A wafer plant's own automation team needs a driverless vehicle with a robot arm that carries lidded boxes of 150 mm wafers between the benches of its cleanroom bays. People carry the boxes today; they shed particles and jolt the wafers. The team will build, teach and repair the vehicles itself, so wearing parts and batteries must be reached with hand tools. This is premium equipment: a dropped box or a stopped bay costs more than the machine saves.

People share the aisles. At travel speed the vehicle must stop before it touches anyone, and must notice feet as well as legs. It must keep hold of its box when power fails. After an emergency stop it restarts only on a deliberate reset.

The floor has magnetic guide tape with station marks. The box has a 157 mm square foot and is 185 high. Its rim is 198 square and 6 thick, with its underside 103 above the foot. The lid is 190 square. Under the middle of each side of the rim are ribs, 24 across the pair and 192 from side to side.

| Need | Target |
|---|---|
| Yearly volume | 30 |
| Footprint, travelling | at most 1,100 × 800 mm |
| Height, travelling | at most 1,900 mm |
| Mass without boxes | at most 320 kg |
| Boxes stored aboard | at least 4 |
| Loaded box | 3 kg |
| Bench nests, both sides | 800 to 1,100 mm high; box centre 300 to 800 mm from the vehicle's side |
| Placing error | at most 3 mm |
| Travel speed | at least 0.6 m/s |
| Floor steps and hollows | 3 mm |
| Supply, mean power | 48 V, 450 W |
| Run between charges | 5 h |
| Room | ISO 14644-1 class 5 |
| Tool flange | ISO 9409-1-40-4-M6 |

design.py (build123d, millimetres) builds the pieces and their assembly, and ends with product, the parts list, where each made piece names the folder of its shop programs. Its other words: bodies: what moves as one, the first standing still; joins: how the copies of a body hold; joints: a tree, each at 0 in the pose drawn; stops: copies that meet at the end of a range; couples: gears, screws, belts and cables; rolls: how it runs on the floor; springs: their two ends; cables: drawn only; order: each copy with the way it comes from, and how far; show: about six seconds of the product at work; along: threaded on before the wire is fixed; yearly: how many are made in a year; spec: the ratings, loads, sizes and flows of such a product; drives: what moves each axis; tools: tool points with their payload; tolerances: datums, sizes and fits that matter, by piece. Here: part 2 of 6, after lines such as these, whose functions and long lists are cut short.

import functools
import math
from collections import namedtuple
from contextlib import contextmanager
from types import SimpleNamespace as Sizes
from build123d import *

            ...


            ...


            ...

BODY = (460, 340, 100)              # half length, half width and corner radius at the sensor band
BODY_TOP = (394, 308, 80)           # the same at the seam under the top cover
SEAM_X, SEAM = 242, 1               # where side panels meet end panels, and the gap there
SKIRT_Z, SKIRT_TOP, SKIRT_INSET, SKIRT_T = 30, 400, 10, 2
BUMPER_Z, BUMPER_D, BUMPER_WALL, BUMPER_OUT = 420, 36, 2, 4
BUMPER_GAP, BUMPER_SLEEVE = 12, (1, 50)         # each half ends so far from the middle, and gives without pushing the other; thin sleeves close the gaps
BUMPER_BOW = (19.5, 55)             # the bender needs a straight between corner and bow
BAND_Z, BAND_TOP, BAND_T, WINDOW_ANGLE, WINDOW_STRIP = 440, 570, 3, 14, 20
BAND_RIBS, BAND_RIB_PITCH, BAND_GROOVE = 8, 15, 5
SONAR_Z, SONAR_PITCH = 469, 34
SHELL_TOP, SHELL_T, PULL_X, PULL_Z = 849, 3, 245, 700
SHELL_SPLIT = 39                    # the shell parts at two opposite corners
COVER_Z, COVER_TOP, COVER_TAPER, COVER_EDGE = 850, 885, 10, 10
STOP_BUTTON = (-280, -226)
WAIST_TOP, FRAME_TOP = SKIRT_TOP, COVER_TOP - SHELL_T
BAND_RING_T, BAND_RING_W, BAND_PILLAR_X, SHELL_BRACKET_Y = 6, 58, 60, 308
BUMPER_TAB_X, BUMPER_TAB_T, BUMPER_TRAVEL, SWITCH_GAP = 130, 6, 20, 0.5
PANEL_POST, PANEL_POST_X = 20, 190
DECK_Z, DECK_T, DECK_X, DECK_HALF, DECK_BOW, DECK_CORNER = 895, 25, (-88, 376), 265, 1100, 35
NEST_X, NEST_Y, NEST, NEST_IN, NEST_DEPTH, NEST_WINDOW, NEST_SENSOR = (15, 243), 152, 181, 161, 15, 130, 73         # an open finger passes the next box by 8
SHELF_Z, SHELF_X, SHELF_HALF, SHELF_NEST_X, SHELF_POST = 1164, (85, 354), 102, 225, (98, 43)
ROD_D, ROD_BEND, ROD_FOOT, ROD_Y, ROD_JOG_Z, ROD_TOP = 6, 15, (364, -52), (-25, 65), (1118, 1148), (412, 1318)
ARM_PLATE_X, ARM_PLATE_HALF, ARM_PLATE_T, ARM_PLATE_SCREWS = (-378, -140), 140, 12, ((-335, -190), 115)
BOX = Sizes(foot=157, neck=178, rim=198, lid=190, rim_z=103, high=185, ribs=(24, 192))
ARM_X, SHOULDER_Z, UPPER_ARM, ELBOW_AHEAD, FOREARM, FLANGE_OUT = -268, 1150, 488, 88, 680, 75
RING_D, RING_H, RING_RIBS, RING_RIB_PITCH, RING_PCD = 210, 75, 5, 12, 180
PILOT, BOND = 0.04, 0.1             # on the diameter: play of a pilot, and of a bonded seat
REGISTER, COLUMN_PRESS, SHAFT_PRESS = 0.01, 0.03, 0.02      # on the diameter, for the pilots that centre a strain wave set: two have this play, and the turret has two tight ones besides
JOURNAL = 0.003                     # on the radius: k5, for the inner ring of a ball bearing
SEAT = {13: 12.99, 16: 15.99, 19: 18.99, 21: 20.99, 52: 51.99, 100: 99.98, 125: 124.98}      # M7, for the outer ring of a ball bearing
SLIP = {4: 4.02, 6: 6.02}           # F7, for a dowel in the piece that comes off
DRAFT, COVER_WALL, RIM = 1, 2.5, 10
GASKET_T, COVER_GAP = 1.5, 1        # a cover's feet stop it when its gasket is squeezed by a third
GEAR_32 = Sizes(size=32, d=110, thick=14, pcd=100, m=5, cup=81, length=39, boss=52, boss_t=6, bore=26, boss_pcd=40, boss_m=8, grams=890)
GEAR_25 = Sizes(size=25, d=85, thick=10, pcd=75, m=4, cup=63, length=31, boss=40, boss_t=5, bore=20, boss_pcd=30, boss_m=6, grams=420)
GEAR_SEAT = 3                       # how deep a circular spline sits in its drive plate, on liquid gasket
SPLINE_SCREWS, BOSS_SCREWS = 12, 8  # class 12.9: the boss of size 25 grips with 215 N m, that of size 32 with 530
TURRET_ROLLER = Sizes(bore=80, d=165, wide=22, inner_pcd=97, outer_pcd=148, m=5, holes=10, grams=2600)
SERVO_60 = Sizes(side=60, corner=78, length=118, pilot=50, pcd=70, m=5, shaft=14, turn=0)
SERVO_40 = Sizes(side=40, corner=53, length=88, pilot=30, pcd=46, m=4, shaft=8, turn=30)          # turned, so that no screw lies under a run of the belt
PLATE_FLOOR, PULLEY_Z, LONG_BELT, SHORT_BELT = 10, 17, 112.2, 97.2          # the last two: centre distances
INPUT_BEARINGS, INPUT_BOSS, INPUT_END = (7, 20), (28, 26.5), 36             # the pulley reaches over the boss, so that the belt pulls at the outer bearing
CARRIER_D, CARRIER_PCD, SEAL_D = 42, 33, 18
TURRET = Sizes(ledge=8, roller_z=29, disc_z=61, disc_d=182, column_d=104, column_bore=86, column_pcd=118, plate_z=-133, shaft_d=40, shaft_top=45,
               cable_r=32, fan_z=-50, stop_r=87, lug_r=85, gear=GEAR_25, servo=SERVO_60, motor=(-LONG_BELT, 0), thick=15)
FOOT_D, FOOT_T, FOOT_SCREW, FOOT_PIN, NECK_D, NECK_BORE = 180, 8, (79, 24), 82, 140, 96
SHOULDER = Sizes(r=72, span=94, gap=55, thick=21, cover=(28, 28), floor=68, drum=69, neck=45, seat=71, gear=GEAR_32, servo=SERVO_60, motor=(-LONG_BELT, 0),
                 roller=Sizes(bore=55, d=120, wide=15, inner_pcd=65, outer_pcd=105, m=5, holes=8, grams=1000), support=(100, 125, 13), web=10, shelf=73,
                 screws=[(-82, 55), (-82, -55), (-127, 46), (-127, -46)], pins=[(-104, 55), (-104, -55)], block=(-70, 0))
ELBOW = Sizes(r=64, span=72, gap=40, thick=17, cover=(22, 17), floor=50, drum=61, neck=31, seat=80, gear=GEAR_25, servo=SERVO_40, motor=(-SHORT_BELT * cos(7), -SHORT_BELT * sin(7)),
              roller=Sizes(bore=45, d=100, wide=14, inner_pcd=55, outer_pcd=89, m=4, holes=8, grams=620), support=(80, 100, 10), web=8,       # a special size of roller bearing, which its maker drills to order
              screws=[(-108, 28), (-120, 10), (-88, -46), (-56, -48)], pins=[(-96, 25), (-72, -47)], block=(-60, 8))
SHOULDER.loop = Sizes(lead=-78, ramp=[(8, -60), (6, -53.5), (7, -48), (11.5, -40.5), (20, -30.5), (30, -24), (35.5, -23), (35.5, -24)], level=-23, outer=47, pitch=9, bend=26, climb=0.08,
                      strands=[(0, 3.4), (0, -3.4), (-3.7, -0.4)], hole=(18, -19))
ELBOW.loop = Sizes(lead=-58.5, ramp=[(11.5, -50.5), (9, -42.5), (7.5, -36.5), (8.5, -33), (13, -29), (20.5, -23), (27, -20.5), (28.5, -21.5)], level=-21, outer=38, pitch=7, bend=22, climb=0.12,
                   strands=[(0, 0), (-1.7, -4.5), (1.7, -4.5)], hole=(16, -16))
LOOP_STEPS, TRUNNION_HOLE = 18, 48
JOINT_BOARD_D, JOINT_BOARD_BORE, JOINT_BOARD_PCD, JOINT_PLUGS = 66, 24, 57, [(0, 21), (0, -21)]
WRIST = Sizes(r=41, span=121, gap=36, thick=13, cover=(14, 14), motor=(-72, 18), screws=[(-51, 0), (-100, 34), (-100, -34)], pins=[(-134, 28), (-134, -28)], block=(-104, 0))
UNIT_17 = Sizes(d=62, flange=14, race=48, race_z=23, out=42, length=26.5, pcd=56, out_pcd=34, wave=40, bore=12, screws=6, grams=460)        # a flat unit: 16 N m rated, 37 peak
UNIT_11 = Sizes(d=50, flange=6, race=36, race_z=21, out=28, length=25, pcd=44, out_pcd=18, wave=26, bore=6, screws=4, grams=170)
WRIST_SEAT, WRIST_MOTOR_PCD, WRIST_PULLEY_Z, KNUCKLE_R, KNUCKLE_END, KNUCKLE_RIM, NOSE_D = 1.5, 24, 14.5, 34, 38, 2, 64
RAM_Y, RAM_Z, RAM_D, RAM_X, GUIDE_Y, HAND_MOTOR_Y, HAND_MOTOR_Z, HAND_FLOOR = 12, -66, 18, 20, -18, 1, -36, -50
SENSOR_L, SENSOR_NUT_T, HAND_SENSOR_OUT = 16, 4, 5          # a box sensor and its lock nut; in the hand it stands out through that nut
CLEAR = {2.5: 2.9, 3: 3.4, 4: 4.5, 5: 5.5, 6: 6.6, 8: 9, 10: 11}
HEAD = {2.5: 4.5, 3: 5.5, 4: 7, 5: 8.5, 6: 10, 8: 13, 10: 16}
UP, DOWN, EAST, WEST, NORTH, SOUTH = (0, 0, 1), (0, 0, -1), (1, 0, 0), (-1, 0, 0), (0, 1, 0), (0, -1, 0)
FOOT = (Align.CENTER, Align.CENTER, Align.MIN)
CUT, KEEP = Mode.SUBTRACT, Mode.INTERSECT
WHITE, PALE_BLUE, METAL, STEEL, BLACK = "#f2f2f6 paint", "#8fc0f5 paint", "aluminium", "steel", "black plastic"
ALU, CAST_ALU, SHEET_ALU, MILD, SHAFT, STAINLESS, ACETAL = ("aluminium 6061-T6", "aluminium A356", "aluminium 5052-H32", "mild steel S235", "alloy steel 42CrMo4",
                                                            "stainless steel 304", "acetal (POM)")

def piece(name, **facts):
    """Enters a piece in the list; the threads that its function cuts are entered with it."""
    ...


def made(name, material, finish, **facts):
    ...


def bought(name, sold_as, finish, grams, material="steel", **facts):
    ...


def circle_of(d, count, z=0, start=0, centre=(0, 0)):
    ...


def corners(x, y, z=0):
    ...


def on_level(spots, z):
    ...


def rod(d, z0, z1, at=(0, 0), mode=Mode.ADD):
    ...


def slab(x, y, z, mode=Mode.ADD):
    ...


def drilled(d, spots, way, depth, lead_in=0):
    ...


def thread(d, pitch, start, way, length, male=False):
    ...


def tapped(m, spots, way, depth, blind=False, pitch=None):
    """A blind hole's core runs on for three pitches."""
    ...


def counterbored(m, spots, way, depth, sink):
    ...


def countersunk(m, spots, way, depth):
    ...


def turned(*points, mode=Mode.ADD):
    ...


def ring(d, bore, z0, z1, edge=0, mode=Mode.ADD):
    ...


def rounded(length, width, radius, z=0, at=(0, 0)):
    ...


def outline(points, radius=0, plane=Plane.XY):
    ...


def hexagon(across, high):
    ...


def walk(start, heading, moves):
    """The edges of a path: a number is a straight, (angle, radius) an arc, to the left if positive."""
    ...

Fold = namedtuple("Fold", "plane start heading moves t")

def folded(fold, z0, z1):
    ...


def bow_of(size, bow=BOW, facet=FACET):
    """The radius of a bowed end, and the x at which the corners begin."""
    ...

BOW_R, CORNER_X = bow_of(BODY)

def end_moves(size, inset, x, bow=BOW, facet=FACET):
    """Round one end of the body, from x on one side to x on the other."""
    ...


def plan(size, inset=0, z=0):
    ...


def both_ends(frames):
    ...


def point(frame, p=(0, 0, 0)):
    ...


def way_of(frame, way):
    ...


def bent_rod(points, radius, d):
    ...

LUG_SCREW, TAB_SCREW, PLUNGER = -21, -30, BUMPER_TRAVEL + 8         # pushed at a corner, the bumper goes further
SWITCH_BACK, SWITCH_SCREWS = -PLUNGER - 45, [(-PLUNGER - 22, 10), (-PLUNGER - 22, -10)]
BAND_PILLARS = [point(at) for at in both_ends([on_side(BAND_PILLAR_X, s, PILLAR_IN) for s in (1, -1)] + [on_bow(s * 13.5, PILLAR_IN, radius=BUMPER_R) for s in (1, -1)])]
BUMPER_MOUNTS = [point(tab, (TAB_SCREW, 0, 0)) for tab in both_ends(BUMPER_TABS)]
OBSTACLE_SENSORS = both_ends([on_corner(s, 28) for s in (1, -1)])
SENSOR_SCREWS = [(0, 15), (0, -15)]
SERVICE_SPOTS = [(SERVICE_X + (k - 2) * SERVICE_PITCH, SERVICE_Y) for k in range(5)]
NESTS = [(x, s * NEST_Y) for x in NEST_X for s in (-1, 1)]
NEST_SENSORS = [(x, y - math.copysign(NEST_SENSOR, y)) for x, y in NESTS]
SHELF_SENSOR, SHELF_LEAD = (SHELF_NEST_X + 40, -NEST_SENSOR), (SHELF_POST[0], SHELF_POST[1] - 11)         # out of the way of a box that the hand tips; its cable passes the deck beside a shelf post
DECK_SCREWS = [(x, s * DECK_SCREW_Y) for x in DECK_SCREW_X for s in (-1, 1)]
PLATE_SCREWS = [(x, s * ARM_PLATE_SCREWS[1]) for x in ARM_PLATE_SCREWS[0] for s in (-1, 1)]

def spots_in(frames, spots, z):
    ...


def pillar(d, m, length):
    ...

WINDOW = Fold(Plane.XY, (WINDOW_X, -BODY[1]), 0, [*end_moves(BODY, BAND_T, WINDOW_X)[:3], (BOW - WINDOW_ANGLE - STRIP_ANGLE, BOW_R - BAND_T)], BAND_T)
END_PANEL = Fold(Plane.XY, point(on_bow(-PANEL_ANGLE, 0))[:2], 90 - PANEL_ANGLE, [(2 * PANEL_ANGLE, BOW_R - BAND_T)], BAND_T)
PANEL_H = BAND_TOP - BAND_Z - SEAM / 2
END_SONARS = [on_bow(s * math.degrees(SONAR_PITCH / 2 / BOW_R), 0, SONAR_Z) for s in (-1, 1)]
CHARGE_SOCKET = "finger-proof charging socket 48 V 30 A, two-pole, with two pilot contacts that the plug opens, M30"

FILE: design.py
@bought("Charging socket", CHARGE_SOCKET, "stainless steel", 90)
def make_charging_socket():
    with BuildPart() as part:
        turned((0, -30), (15, -30), (15, 0), (21, 0), (21, 3, 1.5), (13, 3), (13, -12), (0, -12))
        thread(30, 1.5, (0, 0, 0), DOWN, 30, male=True)
    return part.part


@bought("Socket insert", CHARGE_SOCKET, BLACK, 10, "PBT-GF30")
def make_socket_insert():
    with BuildPart() as part:
        rod(26, -12, 2)
        drilled(4, [(5, 0, 2), (-5, 0, 2)], DOWN, 10)
    return part.part


ISOLATOR, ISOLATOR_DEPTH, ISOLATOR_POLE = "battery isolator switch 48 V 100 A, M30", 45, 12


@bought("Isolator", ISOLATOR, BLACK, 220, "PBT-GF30")
def make_isolator():
    with BuildPart() as part:
        turned((0, 8 - ISOLATOR_DEPTH), (25, 8 - ISOLATOR_DEPTH, 2), (25, -SKIRT_T), (15, -SKIRT_T), (15, 7, 0.8), (0, 7))
        for side in (1, -1):
            rod(10, -ISOLATOR_DEPTH, 8 - ISOLATOR_DEPTH, (0, side * ISOLATOR_POLE))
        thread(30, 1.5, (0, 0, 7), DOWN, 7 + SKIRT_T, male=True)
    return part.part


@bought("Isolator knob", ISOLATOR, "#c0141e plastic", 10, "PA6")
def make_isolator_knob():
    with BuildPart() as part:
        rod(26, 7, 11)
        extrude(rounded(7, 24, 3, 11), 12)
    return part.part


def panel_nut(m, across):
    with BuildPart() as part:
        hexagon(across, 5)
        tapped(m, [(0, 0, 0)], UP, 5, pitch=1.5)
    return part.part


make_panel_nut = bought("Panel nut M30", "panel nut M30 x 1.5", "stainless steel", 20)(lambda: panel_nut(30, 36))
make_button_nut = bought("Panel nut M22", "panel nut M22 x 1.5", "stainless steel", 10)(lambda: panel_nut(22, 27))


BUMPER_START, BUMPER_MOVES = (BUMPER_GAP, -BODY[1] - BUMPER_OUT, 0), end_moves(BODY, -BUMPER_OUT, BUMPER_GAP, *BUMPER_BOW)


@made("Bumper", "aluminium 6063-T6", WHITE)
def make_bumper():
    with BuildPart() as part:
        with BuildSketch(Plane(BUMPER_START, z_dir=EAST)):
            Circle(BUMPER_D / 2)
            Circle(BUMPER_D / 2 - BUMPER_WALL, mode=CUT)
        sweep(path=Wire(walk(BUMPER_START, 0, BUMPER_MOVES)))
    return part.part


@bought("Bumper sleeve", f"silicone sleeve {BUMPER_D - 1} x {BUMPER_SLEEVE[0]}, {BUMPER_SLEEVE[1]} long", "#f2f2f6 plastic", 7, "silicone")
def make_bumper_sleeve():  # it is stretched over both tubes' ends, and folds as the bumper gives
    with BuildPart() as part:
        wall, length = BUMPER_SLEEVE
        ring(BUMPER_D + 2 * wall, BUMPER_D - 1, -length / 2, length / 2)
    return part.part


@made("Bumper tab", SHEET_ALU, WHITE)
def make_bumper_tab():
    with BuildPart() as part:
        extrude(rounded(42, 24, 1.5, at=(-21, 0)), BUMPER_TAB_T)
        drilled(6.5, [(TAB_SCREW, 0, 0)], UP, BUMPER_TAB_T)
    return part.part


@bought("Bumper switch", "plunger limit switch 24 V 2 A, two opening contacts, opens at 1 mm, travel 27 mm", BLACK, 45, "PBT-GF30")
def make_bumper_switch():
    with BuildPart() as part:
        slab((SWITCH_BACK, -PLUNGER), (-15, 15), (0, 26))
        with Locations(Plane((-PLUNGER, 0, BUMPER_Z - WAIST_TOP), z_dir=EAST)):
            Cylinder(4, PLUNGER, align=FOOT)
        tapped(4, on_level(SWITCH_SCREWS, 0), UP, 11)
    return part.part


SHELL_BRACKETS = corners(PULL_X, SHELL_BRACKET_Y)
PANEL_POSTS = corners(PANEL_POST_X, BODY[1] - BAND_T - BOND / 2 - PANEL_POST / 2)


@made("Band ring", SHEET_ALU, METAL)
def make_band_ring():
    with BuildPart() as part:
        extrude(plan(BODY, BAND_T + BOND), BAND_RING_T)
        extrude(plan(BODY, BAND_RING_W), BAND_RING_T, mode=CUT)
        drilled(6, BAND_PILLARS + PANEL_POSTS, UP, BAND_RING_T)
        drilled(11, BUMPER_MOUNTS, UP, BAND_RING_T)         # for the key of the bumper's screws
        tapped(5, SHELL_BRACKETS, UP, BAND_RING_T)
        tapped(4, spots_in(OBSTACLE_SENSORS, SENSOR_SCREWS, 0), UP, BAND_RING_T)
    return part.part


@made("Corner window", "acrylic", "#15101a plastic")
def make_corner_window():
    with BuildPart() as part:
        folded(WINDOW, -PANEL_H / 2, PANEL_H / 2)
    return part.part


@made("Window strip", ALU, "#6e6a8c paint")
def make_window_strip():  # one stands at each end of a corner window
    with BuildPart() as part:
        slab((-BAND_T, 0), (-WINDOW_STRIP / 2, WINDOW_STRIP / 2), (0, PANEL_H))
    return part.part


@made("End panel", SHEET_ALU, WHITE)
def make_end_panel():
    with BuildPart() as part:
        folded(END_PANEL, BAND_Z, BAND_Z + PANEL_H)
        for sonar in END_SONARS:
            tapped(18, [point(sonar)], way_of(sonar, WEST), BAND_T + 0.2, pitch=1)
    return part.part


@made("Ribbed panel", ALU, WHITE)
def make_ribbed_panel():
    with BuildPart() as part:
        half, sonar_y = SEAM_X - SEAM / 2, SONAR_Z - BAND_Z
        extrude(rounded(2 * half, PANEL_H, 1, at=(0, PANEL_H / 2)), BAND_T)
        with BuildSketch(Plane.XY.offset(BAND_T)):
            for k in range(BAND_RIBS):
                y = PANEL_H / 2 + (k - (BAND_RIBS - 1) / 2) * BAND_RIB_PITCH
                for x0, x1 in ((-half + 3, -36), (36, half - 3)) if abs(y - sonar_y) < 16 else ((-half + 3, half - 3),):
                    with Locations(((x0 + x1) / 2, y)):
                        SlotOverall(x1 - x0, BAND_GROOVE)
        extrude(amount=-1.5, mode=CUT)
        tapped(18, [(s * SONAR_PITCH / 2, sonar_y, BAND_T) for s in (1, -1)], DOWN, BAND_T, pitch=1)
    return part.part


@made("Panel post", ALU, METAL)
def make_panel_post():  # bonded behind the ribbed panel, and screwed to the upper band ring
    with BuildPart() as part:
        length = BAND_TOP - BAND_Z - 2 * BAND_RING_T - 0.5
        slab((-PANEL_POST / 2, PANEL_POST / 2), (-PANEL_POST / 2, PANEL_POST / 2), (-length, 0))
        tapped(5, [(0, 0, 0)], DOWN, 13, blind=True)
    return part.part


@bought("Sonar", "ultrasonic range sensor 24 V, M18 x 1", "dark grey paint", 45, "brass")
def make_sonar():
    with BuildPart() as part:
        turned((0, -36), (9, -36, 0.6), (9, 0), (13, 0), (13, 3, 1), (8, 3), (7, 1), (0, 1))
        thread(18, 1, (0, 0, 0), DOWN, 36, male=True)
    return part.part


@bought("Obstacle sensor", "safety laser scanner 24 V, sweeping 220 degrees, with a slow zone, and switched protective fields up to 4 m on two safety outputs", BLACK, 180, "PC")
def make_obstacle_sensor():  # the fans of two corners cross 100 outside the bumper
    with BuildPart() as part:
        extrude(rounded(30, 50, 4), 8)
        extrude(rounded(30, 20, 2), 50)
        turned((0, 50), (10, 50), (10, 75, 2), (0, 75))
        drilled(CLEAR[4], on_level(SENSOR_SCREWS, 0), UP, 8)
    return part.part


# ---------------------------------------------------------------- shell, top cover and deck
SHELL_LEAN = math.degrees(math.atan((BODY[1] - BODY_TOP[1]) / (SHELL_TOP - BAND_TOP)))
SHELL_WALL = SHELL_T / cos(10)     # measured level
PULLS = both_ends([Pos(x, -BODY[1], BAND_TOP) * Rot(90 - SHELL_LEAN, 0, 0) * Pos(0, PULL_Z - BAND_TOP, 0) for x in (PULL_X, -PULL_X)])
PULL_PIN, PULL_SCREW, PULL_FLOOR = (0, 15, 0), (0, -15, 0), 0.8
SPLIT = Rot(0, 0, SHELL_SPLIT)      # the shell's own frame: its halves part at y = 0, and the near one comes off toward -y


def shell_section(f, inset):
    """The shell's outline, a share f of the way up."""
    return SPLIT.inverse() * plan([a + (b - a) * f for a, b in zip(BODY, BODY_TOP)], inset, BAND_TOP + (SHELL_TOP - BAND_TOP) * f)


def shell_wall(outer, inner):
    loft([shell_section(f, outer) for f in (0, 1)], ruled=True)
    loft([shell_section(f, inner) for f in (0, 1)], ruled=True, mode=CUT)


def on_shell_corner(angle):
    """A frame on the shell's outside at half its height, z outward."""
    def spot(size, z):
        return Vector(bow_of(size)[1] + size[2] * cos(angle), size[1] - size[2] * (1 - sin(angle)), z)
    low, high, across = spot(BODY, BAND_TOP), spot(BODY_TOP, SHELL_TOP), Vector(-sin(angle), cos(angle))
    return SPLIT.inverse() * Plane((low + high) / 2, across, across.cross(high - low)).location


SEAM_SCREW = on_shell_corner(SHELL_SPLIT - 9)


@made("Shell half", "ABS", WHITE)
def make_shell_half():
    with BuildPart() as part:
        shell_wall(0, SHELL_WALL)
        slab((-600, 600), (-SEAM / 2, 600), (BAND_TOP, SHELL_TOP), CUT)
        for at, p in [(SPLIT.inverse() * pull, p) for pull in PULLS[:2] for p in (PULL_PIN, PULL_SCREW)] + [(SEAM_SCREW, (0, 0, 0))]:
            drilled(5, [point(at, (*p[:2], 1))], way_of(at, DOWN), SHELL_T + 2)
    return part.part


SEAM_INSERT = Rot(0, 0, 180) * SEAM_SCREW * Pos(0, 0, -SHELL_T - 0.3)


@made("Seam strip", "PA12", "white plastic")
def make_seam_strip():  # bonded into one half, and screwed to the other
    with BuildPart() as part:
        shell_wall(SHELL_WALL + BOND, SHELL_WALL + 8)
        slab((-600, 0), (-26, 26), (PULL_Z - 20, PULL_Z + 40), KEEP)
        drilled(5, [point(SEAM_INSERT, (0, 0, 1))], way_of(SEAM_INSERT, DOWN), 12)
    return part.part


@bought("Shell pull", "flush finger pull 12 x 46, with a pin and a screw hole", "light grey plastic", 2, "ABS")
def make_shell_pull():
    with BuildPart() as part:
        extrude(rounded(12, 46, 3), 2)
        extrude(rounded(8, 40, 2, PULL_FLOOR), 2, mode=CUT)
        rod(4.8, -3, 0, PULL_PIN[:2])
        drilled(CLEAR[4], [PULL_SCREW], UP, 2)
    return part.part


BRACKET_T, BRACKET_GAP = 4, 0.02
BRACKET_HEEL = BODY[1] - SHELL_WALL - BRACKET_GAP - SHELL_BRACKET_Y - 2 * BRACKET_T / tan(45 - SHELL_LEAN / 2)
SHELL_BRACKET = Fold(Plane.YZ, (-16, 0), 0, [16 + BRACKET_HEEL, (90 + SHELL_LEAN, BRACKET_T), PULL_Z - BAND_TOP - 12], BRACKET_T)


@made("Shell bracket", MILD, "zinc steel")
def make_shell_bracket():
    with BuildPart() as part:
        folded(SHELL_BRACKET, -15, 15)
        drilled(7, [(0, 0, 0)], UP, BRACKET_T)
        at = Pos(-PULL_X, -SHELL_BRACKET_Y, -BAND_TOP) * PULLS[3]
        tapped(4, [point(at, (*PULL_SCREW[:2], -(SHELL_WALL + BRACKET_GAP) * cos(SHELL_LEAN)))], way_of(at, DOWN), BRACKET_T)
    return part.part


def cover_dome(inset, z=COVER_Z):
    """The top cover's outside, or the room inside it, from z up."""
    with BuildPart() as part:
        extrude(plan(BODY_TOP, inset / cos(COVER_TAPER) + (z - COVER_Z) * tan(COVER_TAPER), z), COVER_TOP - inset - z, taper=COVER_TAPER)
        fillet(part.edges().group_by(Axis.Z)[-1], COVER_EDGE - inset)
    return part.part


@made("Top cover", "ABS", WHITE)
def make_top_cover():
    with BuildPart() as part:
        add(cover_dome(0))
        add(cover_dome(SHELL_T), mode=CUT)
        for d, spots in ((RING_D + 2, [(ARM_X, 0)]), (18, DECK_SCREWS), (8, PLATE_SCREWS), (22.5, [STOP_BUTTON, *SERVICE_SPOTS]), (12, [*NEST_SENSORS, SHELF_LEAD])):
            drilled(d, on_level(spots, COVER_TOP), DOWN, SHELL_T)
    return part.part


EMERGENCY_STOP = "emergency stop button 24 V, two opening contacts, M22"


@bought("Stop button collar", EMERGENCY_STOP, "white plastic", 40, "PA6")
def make_stop_button_collar():
    with BuildPart() as part:
        turned((0, -40), (9.5, -40), (9.5, -16), (11, -16), (11, 0), (15, 0), (15, 20, 1), (0, 20))
        thread(22, 1.5, (0, 0, 0), DOWN, 16, male=True)
    return part.part


@bought("Stop button", EMERGENCY_STOP, "#c0141e plastic", 10, "PC")
def make_stop_button():
    with BuildPart() as part:
        turned((0, 20), (8, 20), (8, 24), (14, 24), (14, 35), (0, 35))
        fillet(part.edges().group_by(Axis.Z)[-1], 5)
    return part.part


def service_fitting(name, sold_as, finish, face):
    def make_fitting():
        with BuildPart() as part:
            turned((0, -40), (9.5, -40), (9.5, -16), (11, -16), (11, 0), (14.5, 0), (14.5, 7, 1), (10.5, 7), (10.5, face), (0, face))
            thread(22, 1.5, (0, 0, 0), DOWN, 16, male=True)
        return part.part
    return bought(name, f"{sold_as}, M22", finish, 35, "PA6")(make_fitting)


SERVICE_FITTINGS = [service_fitting("Reset button", "push button 24 V", "blue plastic", 9), service_fitting("Brake release button", "shrouded hold-to-run push button 24 V 3 A", "yellow plastic", 5),
                    service_fitting("Brake selector", "key switch 24 V 3 A with eight positions: off, wheels, and each axis", BLACK, 10),
                    service_fitting("Mode switch", "key switch 24 V with two positions and a contact for each: automatic and teach", BLACK, 10),
                    service_fitting("Pendant socket", "panel socket for a teach pendant with emergency stop and enabling switch, 14-pole, with a cap that bridges the stop contacts", BLACK, 8)]


def bowed(x, half, bow, corner, end=1):
    """A plate's outline with one bowed end."""
    with BuildSketch() as sketch:
        with Locations((sum(x) / 2, 0)):
            Rectangle(x[1] - x[0] + 2 * (end != 0), 2 * half)
        with Locations((x[end > 0] - end * bow, 0)):
            Circle(bow, mode=KEEP)
        fillet([v for v in sketch.vertices() if abs(v.Y) > 1], corner)
    return sketch.sketch


@made("Arm plate", ALU, PALE_BLUE)
def make_arm_plate():
    with BuildPart() as part:
        extrude(bowed(ARM_PLATE_X, ARM_PLATE_HALF, BOW_R, 25, -1), ARM_PLATE_T)
        chamfer(part.edges().group_by(Axis.Z)[-1], 1)
        drilled(RING_D + 1, [(ARM_X, 0, 0)], UP, ARM_PLATE_T)
        counterbored(5, on_level(PLATE_SCREWS, ARM_PLATE_T), DOWN, ARM_PLATE_T, 5.5)
    return part.part


NEST_SCREWS = [((NEST + NEST_IN) / 4, 0), (-(NEST + NEST_IN) / 4, 0)]
SHELF_POSTS = [(SHELF_POST[0], s * SHELF_POST[1]) for s in (1, -1)]
ROD_X, ROD_DEPTH, CLIP_SCREW = SHELF_X[1] + ROD_D / 2, 18, 9


def nest_pocket(x, y):
    extrude(rounded(NEST + 0.6, NEST + 0.6, 18.3, DECK_T, (x, y)), -NEST_DEPTH, mode=CUT)
    extrude(rounded(NEST_WINDOW, NEST_WINDOW, 15, 0, (x, y)), DECK_T, mode=CUT)
    drilled(CLEAR[3], [(x + u, y + v, 0) for u, v in NEST_SCREWS], UP, DECK_T - NEST_DEPTH)


@made("Deck", ALU, PALE_BLUE)
def make_deck():
    with BuildPart() as part:
        extrude(bowed(DECK_X, DECK_HALF, DECK_BOW, DECK_CORNER), DECK_T)
        chamfer(part.edges().group_by(Axis.Z)[-1], 2)
        for x, y in NESTS:
            nest_pocket(x, y)
        tapped(8, on_level(NEST_SENSORS, DECK_T - NEST_DEPTH), DOWN, DECK_T - NEST_DEPTH, pitch=1)
        counterbored(6, on_level(DECK_SCREWS, DECK_T), DOWN, DECK_T, 6.5)
        drilled(CLEAR[6], on_level(SHELF_POSTS, 0), UP, DECK_T)
        drilled(ROD_D + 0.2, [(*ROD_FOOT, DECK_T)], DOWN, ROD_DEPTH)
        drilled(6, [(*SHELF_LEAD, 0)], UP, DECK_T, 0.5)
    return part.part


@made("Deck spacer", STAINLESS, "stainless steel")
def make_deck_spacer():
    with BuildPart() as part:
        turned((3.3, 0), (7, 0, 0.5), (7, DECK_Z - FRAME_TOP, 0.5), (3.3, DECK_Z - FRAME_TOP))
    return part.part


@made("Shelf", ALU, PALE_BLUE)
def make_shelf():
    with BuildPart() as part:
        extrude(rounded(SHELF_X[1] - SHELF_X[0], 2 * SHELF_HALF, 22, at=(sum(SHELF_X) / 2, 0)), DECK_T)
        chamfer(part.edges().group_by(Axis.Z)[-1], 2)
        nest_pocket(SHELF_NEST_X, 0)
        tapped(8, [(*SHELF_SENSOR, DECK_T - NEST_DEPTH)], DOWN, DECK_T - NEST_DEPTH, pitch=1)
        drilled(CLEAR[6], on_level(SHELF_POSTS, 0), UP, DECK_T)
        tapped(3, [(SHELF_X[1], y + s * CLIP_SCREW, DECK_T / 2) for y in ROD_Y for s in (1, -1)], WEST, 9, blind=True)
    return part.part


@made("Nest", ACETAL, "white plastic")
def make_nest():
    with BuildPart() as part:
        extrude(rounded(NEST, NEST, 18), NEST_DEPTH)
        extrude(rounded(NEST_IN, NEST_IN, 10), NEST_DEPTH, mode=CUT)
        chamfer(part.faces().sort_by(Axis.Z)[-1].inner_wires()[0].edges(), 5)          # leads the box in
        tapped(3, on_level(NEST_SCREWS, 0), UP, 7.5, blind=True)
    return part.part


@bought("Box sensor", "reflective photo sensor 24 V, M8 x 1", "stainless steel", 8)
def make_box_sensor():
    with BuildPart() as part:
        ring(8, 0, -SENSOR_L, 0, 0.5)
        thread(8, 1, (0, 0, 0), DOWN, SENSOR_L, male=True)
    return part.part


@piece("Sensor nut", bought="ISO4035 M8x1")
def make_sensor_nut():  # it locks a box sensor where it is set
    with BuildPart() as part:
        hexagon(13, SENSOR_NUT_T)
        drilled(8, [(0, 0, 0)], UP, SENSOR_NUT_T)
    return part.part


@made("Shelf post", STAINLESS, "stainless steel")
def make_shelf_post():
    return pillar(12, 6, SHELF_Z - DECK_Z - DECK_T)


ROD_KNEE = SHELF_Z + DECK_T + 8
GUARD_ROD = [(*ROD_FOOT, DECK_Z + DECK_T - ROD_DEPTH), (*ROD_FOOT, ROD_JOG_Z[0]), (ROD_X, ROD_Y[0], ROD_JOG_Z[1]), (ROD_X, ROD_Y[0], ROD_KNEE),
             (ROD_TOP[0], ROD_Y[0] + 8, ROD_TOP[1]), (ROD_TOP[0], ROD_Y[1] - 8, ROD_TOP[1]), (ROD_X, ROD_Y[1], ROD_KNEE), (ROD_X, ROD_Y[1], SHELF_Z)]


@made("Guard rod", STAINLESS, "stainless steel")
def make_guard_rod():
    with BuildPart() as part:
        bent_rod(GUARD_ROD, ROD_BEND, ROD_D)
    return part.part


@made("Rod clip", ALU, METAL)
def make_rod_clip():
    with BuildPart() as part:
        extrude(rounded(2 * CLIP_SCREW + 10, 10, 2, 0.4), 8.6)
        slab((-ROD_D / 2 - 0.1, ROD_D / 2 + 0.1), (-5, 5), (0, ROD_D), CUT)
        drilled(CLEAR[3], [(CLIP_SCREW, 0, 9), (-CLIP_SCREW, 0, 9)], DOWN, 9)
    return part.part


@bought("Wafer box", "lidded box for a cassette of 25 wafers, 150 mm", "#3c46aa plastic", 600, "PP", prop=True)
def make_wafer_box():
    with BuildPart() as part:
        lid_z = BOX.rim_z + 6
        loft([rounded(BOX.foot, BOX.foot, 10), rounded(BOX.neck, BOX.neck, 10, BOX.rim_z)], ruled=True)
        extrude(rounded(BOX.rim, BOX.rim, 12, BOX.rim_z), lid_z - BOX.rim_z)
        loft([rounded(BOX.lid, BOX.lid, 10, lid_z), rounded(BOX.lid - 6, BOX.lid - 6, 10, BOX.high - 3)], ruled=True)
        for x, y, _ in corners(BOX.lid / 2 - 20, BOX.lid / 2 - 20):
            extrude(rounded(22, 22, 5, BOX.high - 3, (x, y)), 3)
        for side in (1, -1):
            rib, across = (side * BOX.ribs[0] / 2, side * (BOX.ribs[0] / 2 - 6)), (-BOX.ribs[1] / 2, BOX.ribs[1] / 2)
            slab(across, rib, (BOX.rim_z - 24, BOX.rim_z))
            slab(rib, across, (BOX.rim_z - 24, BOX.rim_z))
        loft([rounded(BOX.foot - 5, BOX.foot - 5, 8, 3), rounded(BOX.neck, BOX.neck, 8, BOX.high - 6)], ruled=True, mode=CUT)
    return part.part


# ---------------------------------------------------------------- standard parts
def socket(across, top, depth):
    extrude(outline([p[:2] for p in circle_of(across / cos(30), 6)], plane=Plane.XY.offset(top)), -depth, mode=CUT)


def make_screw(standard, m, length):
    with BuildPart() as part:
        tip, head = (m / 2, -length, min(0.12 * m, 0.6)), HEAD[m] / 2
        if standard == "ISO4762":
            turned((0, -length), tip, (m / 2, 0), (head, 0), (head, m, 0.1 * m), (0, m))
            socket(0.8 * m, m, 0.55 * m)
        elif standard == "ISO7380":
            turned((0, -length), tip, (m / 2, 0), (0.95 * m, 0), (0.95 * m, 0.08 * m), (0.8 * m, 0.3 * m), (0.4 * m, 0.55 * m), (0, 0.55 * m))
            socket(0.6 * m, 0.55 * m, 0.35 * m)
        elif standard == "ISO10642":
            turned((0, -length), tip, (m / 2, -0.62 * m), (1.12 * m, 0), (0, 0))
            socket(0.62 * m, 0, 0.44 * m)
        else:
            turned((0, -length), tip, (m / 2, 0), (0, 0))
            socket(0.5 * m, 0, min(0.5 * m, length / 2))
    return part.part


@functools.cache
def screw(m, length, standard="ISO4762", lock="thread lock"):
    kind = {"ISO4762": "Cap screw", "ISO7380": "Button screw", "ISO10642": "Countersunk screw", "ISO4026": "Set screw"}[standard]
    lock = f", {lock}" * (length <= 2.5 * m)        # a short screw stretches too little to stay tight
    return piece(f"{kind} M{m}x{length}{lock}", bought=f"{standard} M{m}x{length}")(lambda: make_screw(standard, m, length))


def plain_ring(d, bore, z0, z1, edge=0):
    with BuildPart() as part:
        ring(d, bore, z0, z1, edge)
    return part.part


@functools.cache
def dowel(d, length):
    return piece(f"Dowel {d}x{length}", bought=f"ISO2338 {d}x{length}")(lambda: plain_ring(d, 0, 0, length, 0.1 * d))


@functools.cache
def stop_pin(d, length):
    """It is bonded into a reamed hole with retaining compound."""
    return bought(f"Stop pin {d}x{length}", f"hardened dowel pin ISO 8734, {d} m6 x {length}", STEEL, round(0.0062 * d * d * length, 1), "bearing steel 100Cr6")(lambda: plain_ring(d, 0, 0, length, 0.1 * d))


def nut_m10(collar):
    with BuildPart() as part:
        hexagon(16, 8.4)
        rod(15, 0, 8.4 + collar)
        drilled(10, [(0, 0, 0)], UP, 8.4 + collar)
    return part.part


make_nut = piece("Nut M10", bought="ISO4032 M10")(lambda: nut_m10(0))
make_lock_nut = piece("Lock nut M10", bought="ISO7040 M10")(lambda: nut_m10(3))
make_insert = piece("Threaded insert", bought="INSERT M4x6")(lambda: plain_ring(5, 4, -6, 0))


@functools.cache
def sleeve(hole, bore, length):
    """It lines a hole that a cable passes, and is squeezed by it."""
    return bought(f"Cable sleeve {hole}x{bore}x{length}", f"rubber cable sleeve for a {hole} mm hole, bore {bore}, {length} long", "black rubber",
                  round(0.001 * (hole ** 2 - bore ** 2) * length, 1), "rubber")(lambda: plain_ring(1.05 * hole, bore, 0, length))


def ball_bearing(number, bore, d, wide, grams=0):
    """Outer and inner ring; sizes outside the shop's list are bought by name."""
    race = bore + 0.32 * (d - bore)
    facts = dict(bought=f"ball bearing {number} ZZ, {bore} x {d} x {wide}", finish=STEEL, material="steel") if grams else dict(bought=f"BEARING {number}")
    return [piece(f"Bearing {number} {name} ring", **facts, **({"grams": grams * share} if grams else {}))(functools.partial(plain_ring, a, b, 0, wide, 0.3))
            for name, a, b, share in (("outer", d, race + 0.1, 0.65), ("inner", race, bore, 0.35))]


BEARING_6801, BEARING_688, BEARING_686, BEARING_626 = (ball_bearing(*b) for b in ((6801, 12, 21, 5), (688, 8, 16, 5), (686, 6, 13, 5), (626, 6, 19, 6)))
BEARING_6808 = ball_bearing(6808, 40, 52, 7, 33)
SHOULDER.bearing, ELBOW.bearing = ball_bearing(6820, *SHOULDER.support, 310), ball_bearing(6816, *ELBOW.support, 150)


# ---------------------------------------------------------------- drive parts
def roller_holes(b, pcd, z):
    return circle_of(pcd, b.holes, z, 180 / b.holes)


def crossed_roller(joint, b):
    """The inner ring is tapped; the outer one is counterbored from z = 0."""
    race, name = (b.inner_pcd + b.outer_pcd) / 2 - 2, f"crossed roller bearing {b.bore} x {b.d} x {b.wide} with mounting holes, sealed"

    def make_outer():
        with BuildPart() as part:
            turned((race / 2 + 0.05, 0), (b.d / 2, 0, 0.6), (b.d / 2, b.wide, 0.6), (race / 2 + 0.05, b.wide), (race / 2 + 0.05, b.wide / 2 + 2), (race / 2 + 2.05, b.wide / 2), (race / 2 + 0.05, b.wide / 2 - 2))
            drilled(CLEAR[b.m], roller_holes(b, b.outer_pcd, 0), UP, b.wide)
            drilled(HEAD[b.m] + 1, roller_holes(b, b.outer_pcd, 0), UP, b.m + 0.5)
        return part.part

    def make_inner():
        with BuildPart() as part:
            turned((b.bore / 2, 0, 0.6), (race / 2, 0), (race / 2, b.wide / 2 - 2), (race / 2 + 2, b.wide / 2), (race / 2, b.wide / 2 + 2), (race / 2, b.wide), (b.bore / 2, b.wide, 0.6))
            tapped(b.m, roller_holes(b, b.inner_pcd, 0), UP, b.wide)
        return part.part
    return [bought(f"{joint} bearing outer ring", name, STEEL, 0.62 * b.grams)(make_outer), bought(f"{joint} bearing inner ring", name, STEEL, 0.38 * b.grams)(make_inner)]


FLAT, WAVE_SCREW_Z = 0.5, -15       # depth of a shaft's flat; where a wave generator's set screw lies


def strain_wave_set(joint, g, ratio):
    """Circular spline, flexspline and wave generator; z = 0 is the drive plate's face, and the cup points to -z."""
    name, cup = f"strain wave reducer, component set size {g.size}, ratio {ratio}:1", g.cup / 2

    def make_circular_spline():
        with BuildPart() as part:
            ring(g.d, g.cup + 0.2, GEAR_SEAT - g.thick, GEAR_SEAT, 0.5)
            drilled(CLEAR[g.m], circle_of(g.pcd, SPLINE_SCREWS, GEAR_SEAT), DOWN, g.thick)
        return part.part

    def make_flexspline():
        with BuildPart() as part:
            floor = g.boss_t - g.length
            turned((g.bore / 2, -g.length, 0.5), (g.boss / 2, -g.length, 0.5), (g.boss / 2, floor - 1), (cup, floor - 1), (cup, 2), (cup - 1, 2), (cup - 1, floor), (g.bore / 2, floor))
            drilled(CLEAR[g.boss_m], circle_of(g.boss_pcd, BOSS_SCREWS, floor), DOWN, g.boss_t)
        return part.part

    def make_wave_generator():
        with BuildPart() as part:
            turned((6, -18), (10, -18, 0.5), (10, 3 - g.thick), (cup - 1.1, 3 - g.thick), (cup - 1.1, 1), (6, 1))
            tapped(4, [(10, 0, WAVE_SCREW_Z)], WEST, 4.5)
        return part.part
    return [bought(f"{joint} {part}", name, STEEL, round(share * g.grams))(make)
            for part, share, make in (("circular spline", 0.5, make_circular_spline), ("flexspline", 0.15, make_flexspline), ("wave generator", 0.35, make_wave_generator))]


def strain_wave_unit(size, u):
    """Case, output and wave generator of a unit with its own crossed roller bearing; z = 0 is its input face."""
    name = f"strain wave reducer, unit size {size}, ratio 100:1, with crossed roller bearing"
    hollow = 8.2 if u.bore > 8 else 0

    def make_case():
        with BuildPart() as part:
            turned((u.wave / 2 + 1.1, 0), (u.d / 2, 0, 0.5), (u.d / 2, u.flange, 0.5), (u.race / 2, u.flange), (u.race / 2, u.race_z), (u.out / 2 + 0.05, u.race_z), (u.out / 2 + 0.05, 19),
                   (u.out / 2 + 1.55, 17.5), (u.out / 2 + 0.05, 16), (u.out / 2 + 0.05, 14), (u.wave / 2 + 1.1, 14))
            drilled(CLEAR[3], circle_of(u.pcd, u.screws, 0, 180 / u.screws), UP, u.flange)
        return part.part

    def make_output():
        with BuildPart() as part:
            turned((hollow / 2, 15), (u.wave / 2 + 0.1, 15), (u.wave / 2 + 0.1, 1), (u.wave / 2 + 1, 1), (u.wave / 2 + 1, 15.9), (u.out / 2, 16), (u.out / 2 + 1.5, 17.5), (u.out / 2, 19),
                   (u.out / 2, u.length, 0.5), (hollow / 2, u.length))
            tapped(3, circle_of(u.out_pcd, 4, u.length, 45), DOWN, 8.5)
        return part.part
    return [bought(f"Size {size} {part}", name, STEEL, round(share * u.grams))(make)
            for part, share, make in (("reducer case", 0.55, make_case), ("reducer output", 0.33, make_output), ("wave generator", 0.12, lambda: plain_ring(u.wave, u.bore + PILOT / 2, 1, 10, 0.3)))]


def motor(name, sold_as, grams, shaft, out, flat, case):
    """Case and shaft; z = 0 is the mounting face."""
    def make_case():
        with BuildPart() as part:
            case()
            rod(shaft + 0.1, -25, 5, mode=CUT)
        return part.part

    def make_shaft():
        with BuildPart() as part:
            ring(shaft, 0, -24.9, out, 0.4)
            slab((shaft / 2 - FLAT, shaft), (-shaft, shaft), (out - flat, out), CUT)
        return part.part
    shaft_grams = round(0.006 * shaft ** 2 * (25 + out))
    return [bought(name, sold_as, "black paint", grams - shaft_grams)(make_case), bought(f"{name} shaft", sold_as, STEEL, shaft_grams)(make_shaft)]


def square_servo(name, watts, s, brake, grams):
    def case():
        Box(s.side, s.side, s.length, align=(Align.CENTER, Align.CENTER, Align.MAX))
        rod(s.corner, -s.length, 0, mode=KEEP)
        ring(s.corner + 2, s.side - 2, 22 - s.length, 23 - s.length, mode=CUT)          # the encoder's cap
        ring(s.pilot, 0, 0, 2.5, 0.4)
        tapped(s.m, circle_of(s.pcd, 4, 0, 45), DOWN, 10)
    return motor(name, f"servo motor 48 V {watts} W, 3000 rpm rated and 4500 at most, {s.side} square, with battery-free multi-turn absolute encoder and brake {brake} N m", grams, s.shaft, 30, 15, case)


def round_motor(name, sold_as, grams, d, length, pilot, pcd, shaft, out):
    def case():
        ring(d, 0, -length, 0, 1)
        ring(pilot, 0, 0, 1.5, 0.3)
        tapped(3, circle_of(pcd, 2, 0, 90), DOWN, 6)
    return motor(name, sold_as, grams, shaft, out, 11, case)


def pulley_r(teeth, pitch):
    return teeth * pitch / 2 / math.pi - 0.12 * pitch

def pulley(kind, pitch, teeth, bore, wide, m, hub=0, flanged=True):
    """One with a hub is hollow under its teeth, for the boss of the input bearings. The arm's driven pulleys have no flanges, so that a belt slides on from the side."""
    screw_z, hub_r = wide + hub / 2 if hub else wide / 2, 13

    def make_pulley():
        r = pulley_r(teeth, pitch)
        with BuildPart() as part:
            with BuildSketch():
                Circle(r)
                with PolarLocations(r - 0.1 * pitch, teeth):
                    Circle(0.29 * pitch, mode=CUT)
            extrude(amount=wide)
            for z in (0, wide - 1) * flanged:
                rod(2 * r + 4, z, z + 1)
            if hub:
                rod(2 * hub_r, wide, wide + hub)
                rod(INPUT_BOSS[0] + 3, 0, INPUT_BOSS[1] + 1 - PULLEY_Z, mode=CUT)
            drilled(bore, [(0, 0, 0)], UP, wide + hub, 0.3)
            tapped(m, [(hub_r if hub else r, 0, screw_z)], WEST, (hub_r if hub else r) - bore / 2 + FLAT)
        return part.part
    make = bought(f"Pulley {kind} {teeth}T bore {bore}", f"timing pulley {kind}, {teeth} teeth, bore {bore}" + ", without flanges" * (not flanged) + ", with hub and recess" * bool(hub),
                  METAL, round(pulley_r(teeth, pitch) ** 2 * wide * 0.008), "aluminium")(make_pulley)
    make.r, make.bore, make.wide, make.m, make.screw_z = pulley_r(teeth, pitch), bore, wide, m, screw_z
    return make


def belt(name, kind, driven, driver, centres, wide, back):
    """It lies round the driven pulley at the origin, and round the driver at x = -centres."""
    def loop(extra):
        a, b = driven.r + extra, driver.r + extra
        lean = math.degrees(math.asin((a - b) / centres))
        run = centres * cos(lean)
        return Face(Wire(walk((-a * sin(lean), a * cos(lean), (driven.wide - wide) / 2), 180 + lean, [run, (180 - 2 * lean, b), run, (180 + 2 * lean, a)])))

    def make_belt():
        with BuildPart() as part:
            extrude(loop(back), wide)
            extrude(loop(0.02), wide, mode=CUT)
        return part.part
    return bought(name, f"toothed belt {kind}, {wide} wide", "black rubber", round(centres * wide * back * 0.008), "rubber")(make_belt)


BIG_PULLEY, PULLEY_14, PULLEY_8 = pulley("5M", 5, 30, 12, 13, 4, INPUT_END - PULLEY_Z - 13, flanged=False), pulley("5M", 5, 20, 14, 13, 4), pulley("5M", 5, 20, 8, 13, 4)
BEND_PULLEY, CROSS_PULLEY = pulley("GT2", 2, 36, 8, 10, 3, flanged=False), pulley("GT2", 2, 36, 6, 10, 3, flanged=False)
WRIST_PULLEY = pulley("GT2", 2, 25, 5, 10, 3)      # a key passes it, to its motor's screws
SCREW_PULLEY, HAND_PULLEY = pulley("GT2", 2, 28, 8, 9, 3), pulley("GT2", 2, 28, 4, 9, 3)
WRIST_CENTRES = math.hypot(*WRIST.motor)
make_long_belt = belt("Long belt", "350-5M", BIG_PULLEY, PULLEY_14, LONG_BELT, 9, 1.7)
make_short_belt = belt("Short belt", "320-5M", BIG_PULLEY, PULLEY_8, SHORT_BELT, 9, 1.7)
make_wrist_belt = belt("Wrist belt", "210-GT2", BEND_PULLEY, WRIST_PULLEY, WRIST_CENTRES, 6, 0.8)
make_hand_belt = belt("Hand belt", "120-GT2", SCREW_PULLEY, HAND_PULLEY, math.hypot(HAND_MOTOR_Z - RAM_Z, HAND_MOTOR_Y - RAM_Y), 6, 0.8)

TURRET.set, SHOULDER.set, ELBOW.set = strain_wave_set("Turret", GEAR_25, 100), strain_wave_set("Shoulder", GEAR_32, 160), strain_wave_set("Elbow", GEAR_25, 160)
TURRET.rings, SHOULDER.rings, ELBOW.rings = crossed_roller("Turret", TURRET_ROLLER), crossed_roller("Shoulder", SHOULDER.roller), crossed_roller("Elbow", ELBOW.roller)
TURRET.drive = (square_servo("Turret motor", 150, SERVO_60, 0.8, 1250), PULLEY_14, make_long_belt)
SHOULDER.drive = (square_servo("Shoulder motor", 300, SERVO_60, 1.3, 1550), PULLEY_14, make_long_belt)
ELBOW.drive = (square_servo("Elbow motor", 150, SERVO_40, 0.55, 650), PULLEY_8, make_short_belt)
REDUCER_17, REDUCER_11 = strain_wave_unit(17, UNIT_17), strain_wave_unit(11, UNIT_11)
WRIST_MOTOR = round_motor("Wrist motor", "servo motor 48 V 40 W, 3000 rpm rated and 4500 at most, with battery-free multi-turn absolute encoder and brake 0.15 N m", 260, 32, 64, 16, WRIST_MOTOR_PCD, 5, 24)
HAND_MOTOR = round_motor("Hand motor", "brushless servo motor 24 V 5 W, with gearhead 19:1 and serial encoder", 85, 22, 36, 10, 17, 4, 14)


def shaft_flats(*flats):
    for d, z0, z1 in flats:
        slab((d / 2 - FLAT, d), (-d, d), (z0, z1), CUT)


@made("Input shaft", SHAFT, STEEL)
def make_input_shaft():
    with BuildPart() as part:
        r, (inner, outer) = 6 + JOURNAL, INPUT_BEARINGS
        turned((0, -20), (5.99, -20, 0.5), (5.99, 2), (r, 2), (r, inner + 5), (7.2, inner + 5), (7.2, outer), (r, outer), (r, outer + 6), (5.99, outer + 6), (5.99, INPUT_END, 0.5), (0, INPUT_END))
        shaft_flats((12, WAVE_SCREW_Z - 2.5, WAVE_SCREW_Z + 2.5), (12, INPUT_END - 7, INPUT_END))       # the first flat's ends hold the wave generator against its thrust
    return part.part


CARRIER_SCREWS = circle_of(CARRIER_PCD, 3, GEAR_SEAT)


@made("Seal carrier", ALU, METAL)
def make_seal_carrier():  # it shuts the input bearings in, and keeps the gear's grease from the belt
    with BuildPart() as part:
        ring(CARRIER_D - PILOT, SEAL_D, GEAR_SEAT, INPUT_BEARINGS[0], 0.3)
        countersunk(3, CARRIER_SCREWS, UP, INPUT_BEARINGS[0] - GEAR_SEAT)
    return part.part


make_shaft_seal = bought("Shaft seal", f"radial shaft seal 12 x {SEAL_D} x 3, FKM", "black rubber", 1, "rubber FKM")(lambda: plain_ring(SEAL_D + 0.2, 12, 0, 3))


def drive_seats(j):
    """What each large drive plate has: the seats of circular spline, seal carrier and input bearings, and slots for the motor."""
    g, s = j.gear, j.servo
    inner, outer = INPUT_BEARINGS
    rod(CARRIER_D, PLATE_FLOOR, PULLEY_Z - 2)
    rod(INPUT_BOSS[0], PLATE_FLOOR, INPUT_BOSS[1])
    drilled(g.d, [(0, 0, 0)], UP, GEAR_SEAT, 0.5)
    drilled(CARRIER_D, [(0, 0, GEAR_SEAT)], UP, inner - GEAR_SEAT, 0.3)
    drilled(SEAT[21], [(0, 0, inner)], UP, outer + 5.15 - inner, 0.3)
    drilled(18, [(0, 0, 0)], UP, INPUT_BOSS[1])
    tapped(3, on_level(CARRIER_SCREWS, inner), UP, PULLEY_Z - 2 - inner)
    drilled(CLEAR[g.m], circle_of(g.pcd, SPLINE_SCREWS), UP, PLATE_FLOOR)
    with BuildSketch() as slots:
        with Locations(motor_frame(j)):
            SlotCenterToCenter(3, s.pilot + 0.2)
            with Locations(*circle_of(s.pcd, 4, 0, 45 + s.turn)):
                SlotCenterToCenter(3, CLEAR[s.m])
    extrude(slots.sketch, PLATE_FLOOR, mode=CUT)


def belt_frame(j):
    return Rot(0, 0, math.degrees(math.atan2(-j.motor[1], -j.motor[0])))


def motor_frame(j):
    return belt_frame(j) * Pos(-math.hypot(*j.motor), 0, 0)


# ---------------------------------------------------------------- turret
TURRET_PINS = [(TURRET.stop_r * cos(a), TURRET.stop_r * sin(a)) for a in (265, 275)]
TURRET_STEP = TURRET.roller_z + TURRET_ROLLER.wide + 1
COLUMN_END = TURRET.plate_z + 1
SHAFT_FOOT = TURRET.plate_z + GEAR_25.length
TRUNKS = [Sizes(d=9, z=-80, side=-1, turns=3), Sizes(d=7, z=-93, side=1, turns=3.5)]          # power and signal: where they enter the column, and their coils
FAN_FLAT, FAN_SCREWS = 47, [(x, z) for x, z, _ in corners(16, 16)]


@made("Turret ring", ALU, "#6e6a8c paint")
def make_turret_ring():
    with BuildPart() as part:
        r, t = RING_D / 2, TURRET
        turned((t.column_d / 2, -4), (65, -4, 0.5), (65, 0), (r, 0, 1), (r, RING_H), (t.disc_d / 2 + 1, RING_H, 0.5), (t.disc_d / 2 + 1, TURRET_STEP), (TURRET_ROLLER.d / 2, TURRET_STEP, 0.8),
               (TURRET_ROLLER.d / 2, t.roller_z), (67, t.roller_z), (67, t.ledge), (t.column_d / 2, t.ledge, 0.5))
        for k in range(RING_RIBS + 1):
            z = RING_H - k * RING_RIB_PITCH
            valley = walk((r, z - 5.5), 90, [(60, 4), (-120, 2.4), (60, 4)] if k else [(90, 5.5)])
            start, end = valley[0] @ 0, valley[-1] @ 1
            rim = [end, (end.X, end.Y + 0.01), (r + 2, end.Y + 0.01), (r + 2, start.Y), start]
            revolve(Plane.XZ * Face(Wire([*valley, *Wire.make_polygon(rim, close=False).edges()])), Axis.Z, mode=CUT)
        tapped(8, circle_of(RING_PCD, 6), UP, 18, blind=True)
        tapped(5, circle_of(t.column_pcd, 6, t.ledge), DOWN, t.ledge + 4)
        tapped(5, roller_holes(TURRET_ROLLER, TURRET_ROLLER.outer_pcd, t.roller_z), DOWN, 11, blind=True)
        drilled(6 + PILOT, on_level(TURRET_PINS, TURRET_STEP), DOWN, 11)
    return part.part


@made("Turret column", ALU, METAL)
def make_turret_column():
    with BuildPart() as part:
        t, g = TURRET, GEAR_25
        seat, pilot = t.plate_z + g.thick - GEAR_SEAT, (t.column_d + COLUMN_PRESS) / 2
        turned((g.d / 2, COLUMN_END, 0.5), (t.column_d / 2 - 0.5, COLUMN_END, 1), (t.column_d / 2 - 0.5, -5), (pilot, -3), (pilot, t.ledge), (66, t.ledge, 0.5),
               (66, t.ledge + 8, 0.5), (t.column_bore / 2, t.ledge + 8, 1), (t.column_bore / 2, seat + 16), (g.cup / 2 + 1.5, seat + 16), (g.cup / 2 + 1.5, seat), (g.d / 2, seat))
        drilled(CLEAR[5], circle_of(t.column_pcd, 6, t.ledge), UP, 8)
        tapped(g.m, circle_of(g.pcd, SPLINE_SCREWS, seat), UP, 10, blind=True)
        for trunk in TRUNKS:         # sleeves close these holes, so that the fan draws through the arm
            drilled(trunk.d + 3, [(0, t.cable_r, trunk.z)], EAST, 60)
        slab((-30, 30), (-60, -FAN_FLAT), (t.fan_z - 24, t.fan_z + 24), CUT)
        drilled(30, [(0, -FAN_FLAT, t.fan_z)], NORTH, 10)
        tapped(3, [(x, -FAN_FLAT, t.fan_z + z) for x, z in FAN_SCREWS], NORTH, 8.5)
    return part.part


@made("Turret shaft", "aluminium 7075-T6", METAL)
def make_turret_shaft():
    with BuildPart() as part:
        r, pilot, tight, top = TURRET.shaft_d / 2, (GEAR_25.bore - REGISTER) / 2, (GEAR_25.bore + SHAFT_PRESS) / 2, TURRET.shaft_top
        turned((0, SHAFT_FOOT - 3), (pilot, SHAFT_FOOT - 3, 0.5), (pilot, SHAFT_FOOT), (r, SHAFT_FOOT, 0.5), (r, top, 0.5), (tight, top), (tight, top + 3.5, 0.5), (0, top + 3.5))
        tapped(6, circle_of(GEAR_25.boss_pcd, BOSS_SCREWS, SHAFT_FOOT), UP, 14, blind=True)
        tapped(6, circle_of(GEAR_25.boss_pcd, BOSS_SCREWS, top), DOWN, 14, blind=True)
    return part.part


FOOT_PINS = [(FOOT_PIN, 0), (-FOOT_PIN, 0)]


@made("Turret disc", ALU, METAL)
def make_turret_disc():
    with BuildPart() as part:
        t, b = TURRET, TURRET_ROLLER
        seat, pilot = t.roller_z + b.wide, (b.bore - REGISTER) / 2
        turned((0, t.shaft_top + 4), (GEAR_25.bore / 2, t.shaft_top + 4), (GEAR_25.bore / 2, t.shaft_top, 0.5), (pilot, t.shaft_top, 0.8), (pilot, seat), (55, seat, 0.5),
               (55, t.disc_z), (t.disc_d / 2, t.disc_z, 0.5), (t.disc_d / 2, RING_H, 0.5), (21, RING_H, 0.5), (21, RING_H - 12), (0, RING_H - 12))
        drilled(CLEAR[6], circle_of(GEAR_25.boss_pcd, BOSS_SCREWS, RING_H - 12), DOWN, 18)
        counterbored(5, roller_holes(b, b.inner_pcd, RING_H), DOWN, 24, 10)
        drilled(13, circle_of(2 * t.cable_r, 2, RING_H, 0), DOWN, 30, 1)
        tapped(6, corners(*FOOT_SCREW, RING_H), DOWN, RING_H - t.disc_z)
        drilled(6, on_level(FOOT_PINS, RING_H), DOWN, RING_H - t.disc_z)
        drilled(6 + PILOT, [(0, t.lug_r, RING_H)], DOWN, RING_H - t.disc_z)
    return part.part


@made("Turret drive plate", ALU, METAL)
def make_turret_drive_plate():
    with BuildPart() as part:
        extrude(rounded(LONG_BELT + 92, TURRET.column_d, 24, at=(6 - LONG_BELT / 2, 0)), PLATE_FLOOR)
        drive_seats(TURRET)
    return part.part


@bought("Suction fan", "fan 24 V 2 W, 40 x 40 x 20", BLACK, 35, "PBT-GF30")
def make_suction_fan():
    with BuildPart() as part:
        extrude(rounded(40, 40, 3), 20)
        ring(37, 20, 0, 20, mode=CUT)
        slab((-19, 19), (-1.5, 1.5), (0, 3))
        drilled(CLEAR[3], on_level(FAN_SCREWS, 0), UP, 20)
    return part.part


@bought("Exhaust filter", "glass-fibre filter cassette 40 x 40 x 14", "white plastic", 15, "PP")
def make_exhaust_filter():
    with BuildPart() as part:
        extrude(rounded(40, 40, 3), 14)
        with GridLocations(5, 1, 5, 1):
            Box(3, 24, 14, align=FOOT, mode=CUT)
        drilled(CLEAR[3], on_level(FAN_SCREWS, 0), UP, 14)
    return part.part


# ---------------------------------------------------------------- what shoulder, elbow and wrist share
def stadium(j, inset=0, z=0):
    r = j.r - inset
    return Face(Wire(walk((-j.span, -r, z), 0, [j.span, (180, r), j.span, (180, r)])))


def cover_screws(j, z):
    return [(-20, j.r - RIM / 2, z), (-20, RIM / 2 - j.r, z), (RIM / 2 - j.r - j.span, 0, z)]


def notches(j, r, z0, z1, mode=CUT):
    with BuildSketch(Plane.XY.offset(z0)) as sketch:
        for (x, y, _), angle in zip(cover_screws(j, 0), (90, -90, 180)):
            with Locations(Pos(x, y) * Rot(0, 0, angle) * Pos(5, 0)):
                SlotCenterToCenter(10, 2 * r)
    extrude(sketch.sketch, z1 - z0, mode=mode)


def cover_body(j, inset):
    """A cover is as deep as cover[0] over the axis, and slopes to cover[1] at its far end."""
    front, rear = (depth - inset for depth in j.cover)
    with BuildPart() as part:
        extrude(stadium(j, inset), front)
        if rear < front:
            tail = -j.span - j.r
            extrude(outline([(tail - 1, rear), (-j.span / 2, front), (-j.span / 2, front + 1), (tail - 1, front + 1)], plane=Plane.XZ), j.r + 1, both=True, mode=CUT)
        fillet([e for e in part.edges() if e.bounding_box().min.Z > 1 and abs(e.center().Y) + abs(e.center().X + j.span / 2) > 1], 6 - inset)
    return part.part


def joint_cover(j):
    with BuildPart() as room:
        add(cover_body(j, COVER_WALL))
        notches(j, 4 + COVER_WALL, 0, 30)
    with BuildPart() as part:
        add(cover_body(j, 0))
        add(room.part, mode=CUT)
        notches(j, 4, 4, 30)
        for spot in cover_screws(j, 0):
            rod(6, -COVER_GAP, 0, spot[:2])
        drilled(3.6, cover_screws(j, 4), DOWN, 4 + COVER_GAP)
    return part.part


def gasket(j):
    with BuildPart() as part:
        extrude(stadium(j), GASKET_T)
        extrude(stadium(j, RIM), GASKET_T, mode=CUT)
        drilled(6, cover_screws(j, 0), UP, GASKET_T)
    return part.part


def drum_bore(j):
    return j.roller.d + 7


def drive_plate(j):
    with BuildPart() as part:
        extrude(stadium(j), j.thick)
        extrude(stadium(j, RIM, PLATE_FLOOR), j.thick, mode=CUT)
        drive_seats(j)
        ring(drum_bore(j) + 7, drum_bore(j) - 2, 0, 2.5, mode=CUT)            # labyrinth groove
        drilled(CLEAR[5], on_level(j.screws, 0), UP, PLATE_FLOOR)
        drilled(SLIP[6], on_level(j.pins, 0), UP, PLATE_FLOOR)
        tapped(3, cover_screws(j, j.thick), DOWN, 7, blind=True)
    return part.part


def gear_housing(j):
    g, b = j.gear, j.roller
    seat, room = GEAR_SEAT - g.thick, g.cup / 2 + 2
    with BuildPart() as part:
        turned((g.d / 2, -1, 0.5), (g.d / 2, seat), (room, seat), (room, 1.5 - g.length), (room + 3, 1.5 - g.length), (room + 3, -g.length), (b.d / 2, -g.length), (b.d / 2, -g.length - 4, 0.5),
               (b.d / 2 + 2, -g.length - 4, 0.3), (b.d / 2 + 2, -1, 0.5))
        tapped(g.m, circle_of(g.pcd, SPLINE_SCREWS, seat), DOWN, 2 * g.m + 1.5, blind=True)
        tapped(b.m, roller_holes(b, b.outer_pcd, -g.length), UP, 2 * b.m + 2, blind=True)
    return part.part


def web_of(j):
    """The levels of a drum's hub face and of its web's back."""
    hub = j.gap - j.gear.length - j.roller.wide
    return hub, hub - j.web


def drum_blank(j):
    with BuildPart() as part:
        half = j.gap - 1
        turned((0, -half), (j.drum, -half), (j.drum + half * tan(DRAFT), 0), (j.drum, half), (0, half))
        with Locations(Plane.YZ):
            Cylinder(j.neck, j.seat, align=FOOT)
    return part.part


def drum_inside(j):
    g, b, half, (hub, back), lip = j.gear, j.roller, j.gap - 1, web_of(j), drum_bore(j) / 2
    boss, seat = j.gap - g.length, j.support[1] / 2
    ring(2 * lip + 5, 2 * lip, half, half + 2.5)                              # labyrinth lip
    turned((0, half + 3), (lip, half + 3), (lip, hub - 1.5), (b.inner_pcd / 2 + 5.5, hub - 1.5), (b.inner_pcd / 2 + 5.5, hub), ((b.bore - REGISTER) / 2, hub), ((b.bore - REGISTER) / 2, boss, 0.5),
           ((g.bore - REGISTER) / 2, boss), ((g.bore - REGISTER) / 2, boss + 3, 0.5), (0, boss + 3), mode=CUT)
    drilled(SEAT[j.support[1]], [(0, 0, -half)], UP, j.support[2], 0.8)
    rod(2 * seat - 6, -half, back, mode=CUT)
    drilled(CLEAR[b.m], roller_holes(b, b.inner_pcd, back), UP, j.web)
    tapped(g.boss_m, circle_of(g.boss_pcd, BOSS_SCREWS, boss), DOWN, 2 * g.boss_m + 1, blind=True)


def trunnion_pcd(j):
    return j.support[0] + 12


def trunnion(j):
    """z = 0 is the face that lies on the cheek; the barrel points to +z."""
    r, length = j.support[0] / 2, j.floor - j.gap + 1 + j.support[2]
    with BuildPart() as part:
        turned((r - 5, -4, 1), (r + 11, -4, 0.5), (r + 11, 0), (r - PILOT / 2, 0), (r - PILOT / 2, length, 0.8), (TRUNNION_HOLE / 2, length, 1), (TRUNNION_HOLE / 2, length - 4, 1), (r - 5, length - 4))
        drilled(CLEAR[4], circle_of(trunnion_pcd(j), 4, 0, 45), DOWN, 4)
        tapped(3, circle_of(JOINT_BOARD_PCD, 3, length - 4, 60), UP, 4)
    return part.part


def cheeks(j, body_cut):
    """The far cheek and the body between the cheeks, drafted from the parting at z = 0."""
    back = j.gap + j.thick
    with BuildPart() as part:
        parting = stadium(j, -j.gap * tan(DRAFT))
        extrude(parting, j.gap, taper=DRAFT)
        extrude(parting, back, dir=DOWN, taper=DRAFT)
        extrude(Pos(0, 0, -j.gap - 1) * body_cut, 2 * j.gap + 2, dir=UP, mode=CUT)
    return part.part
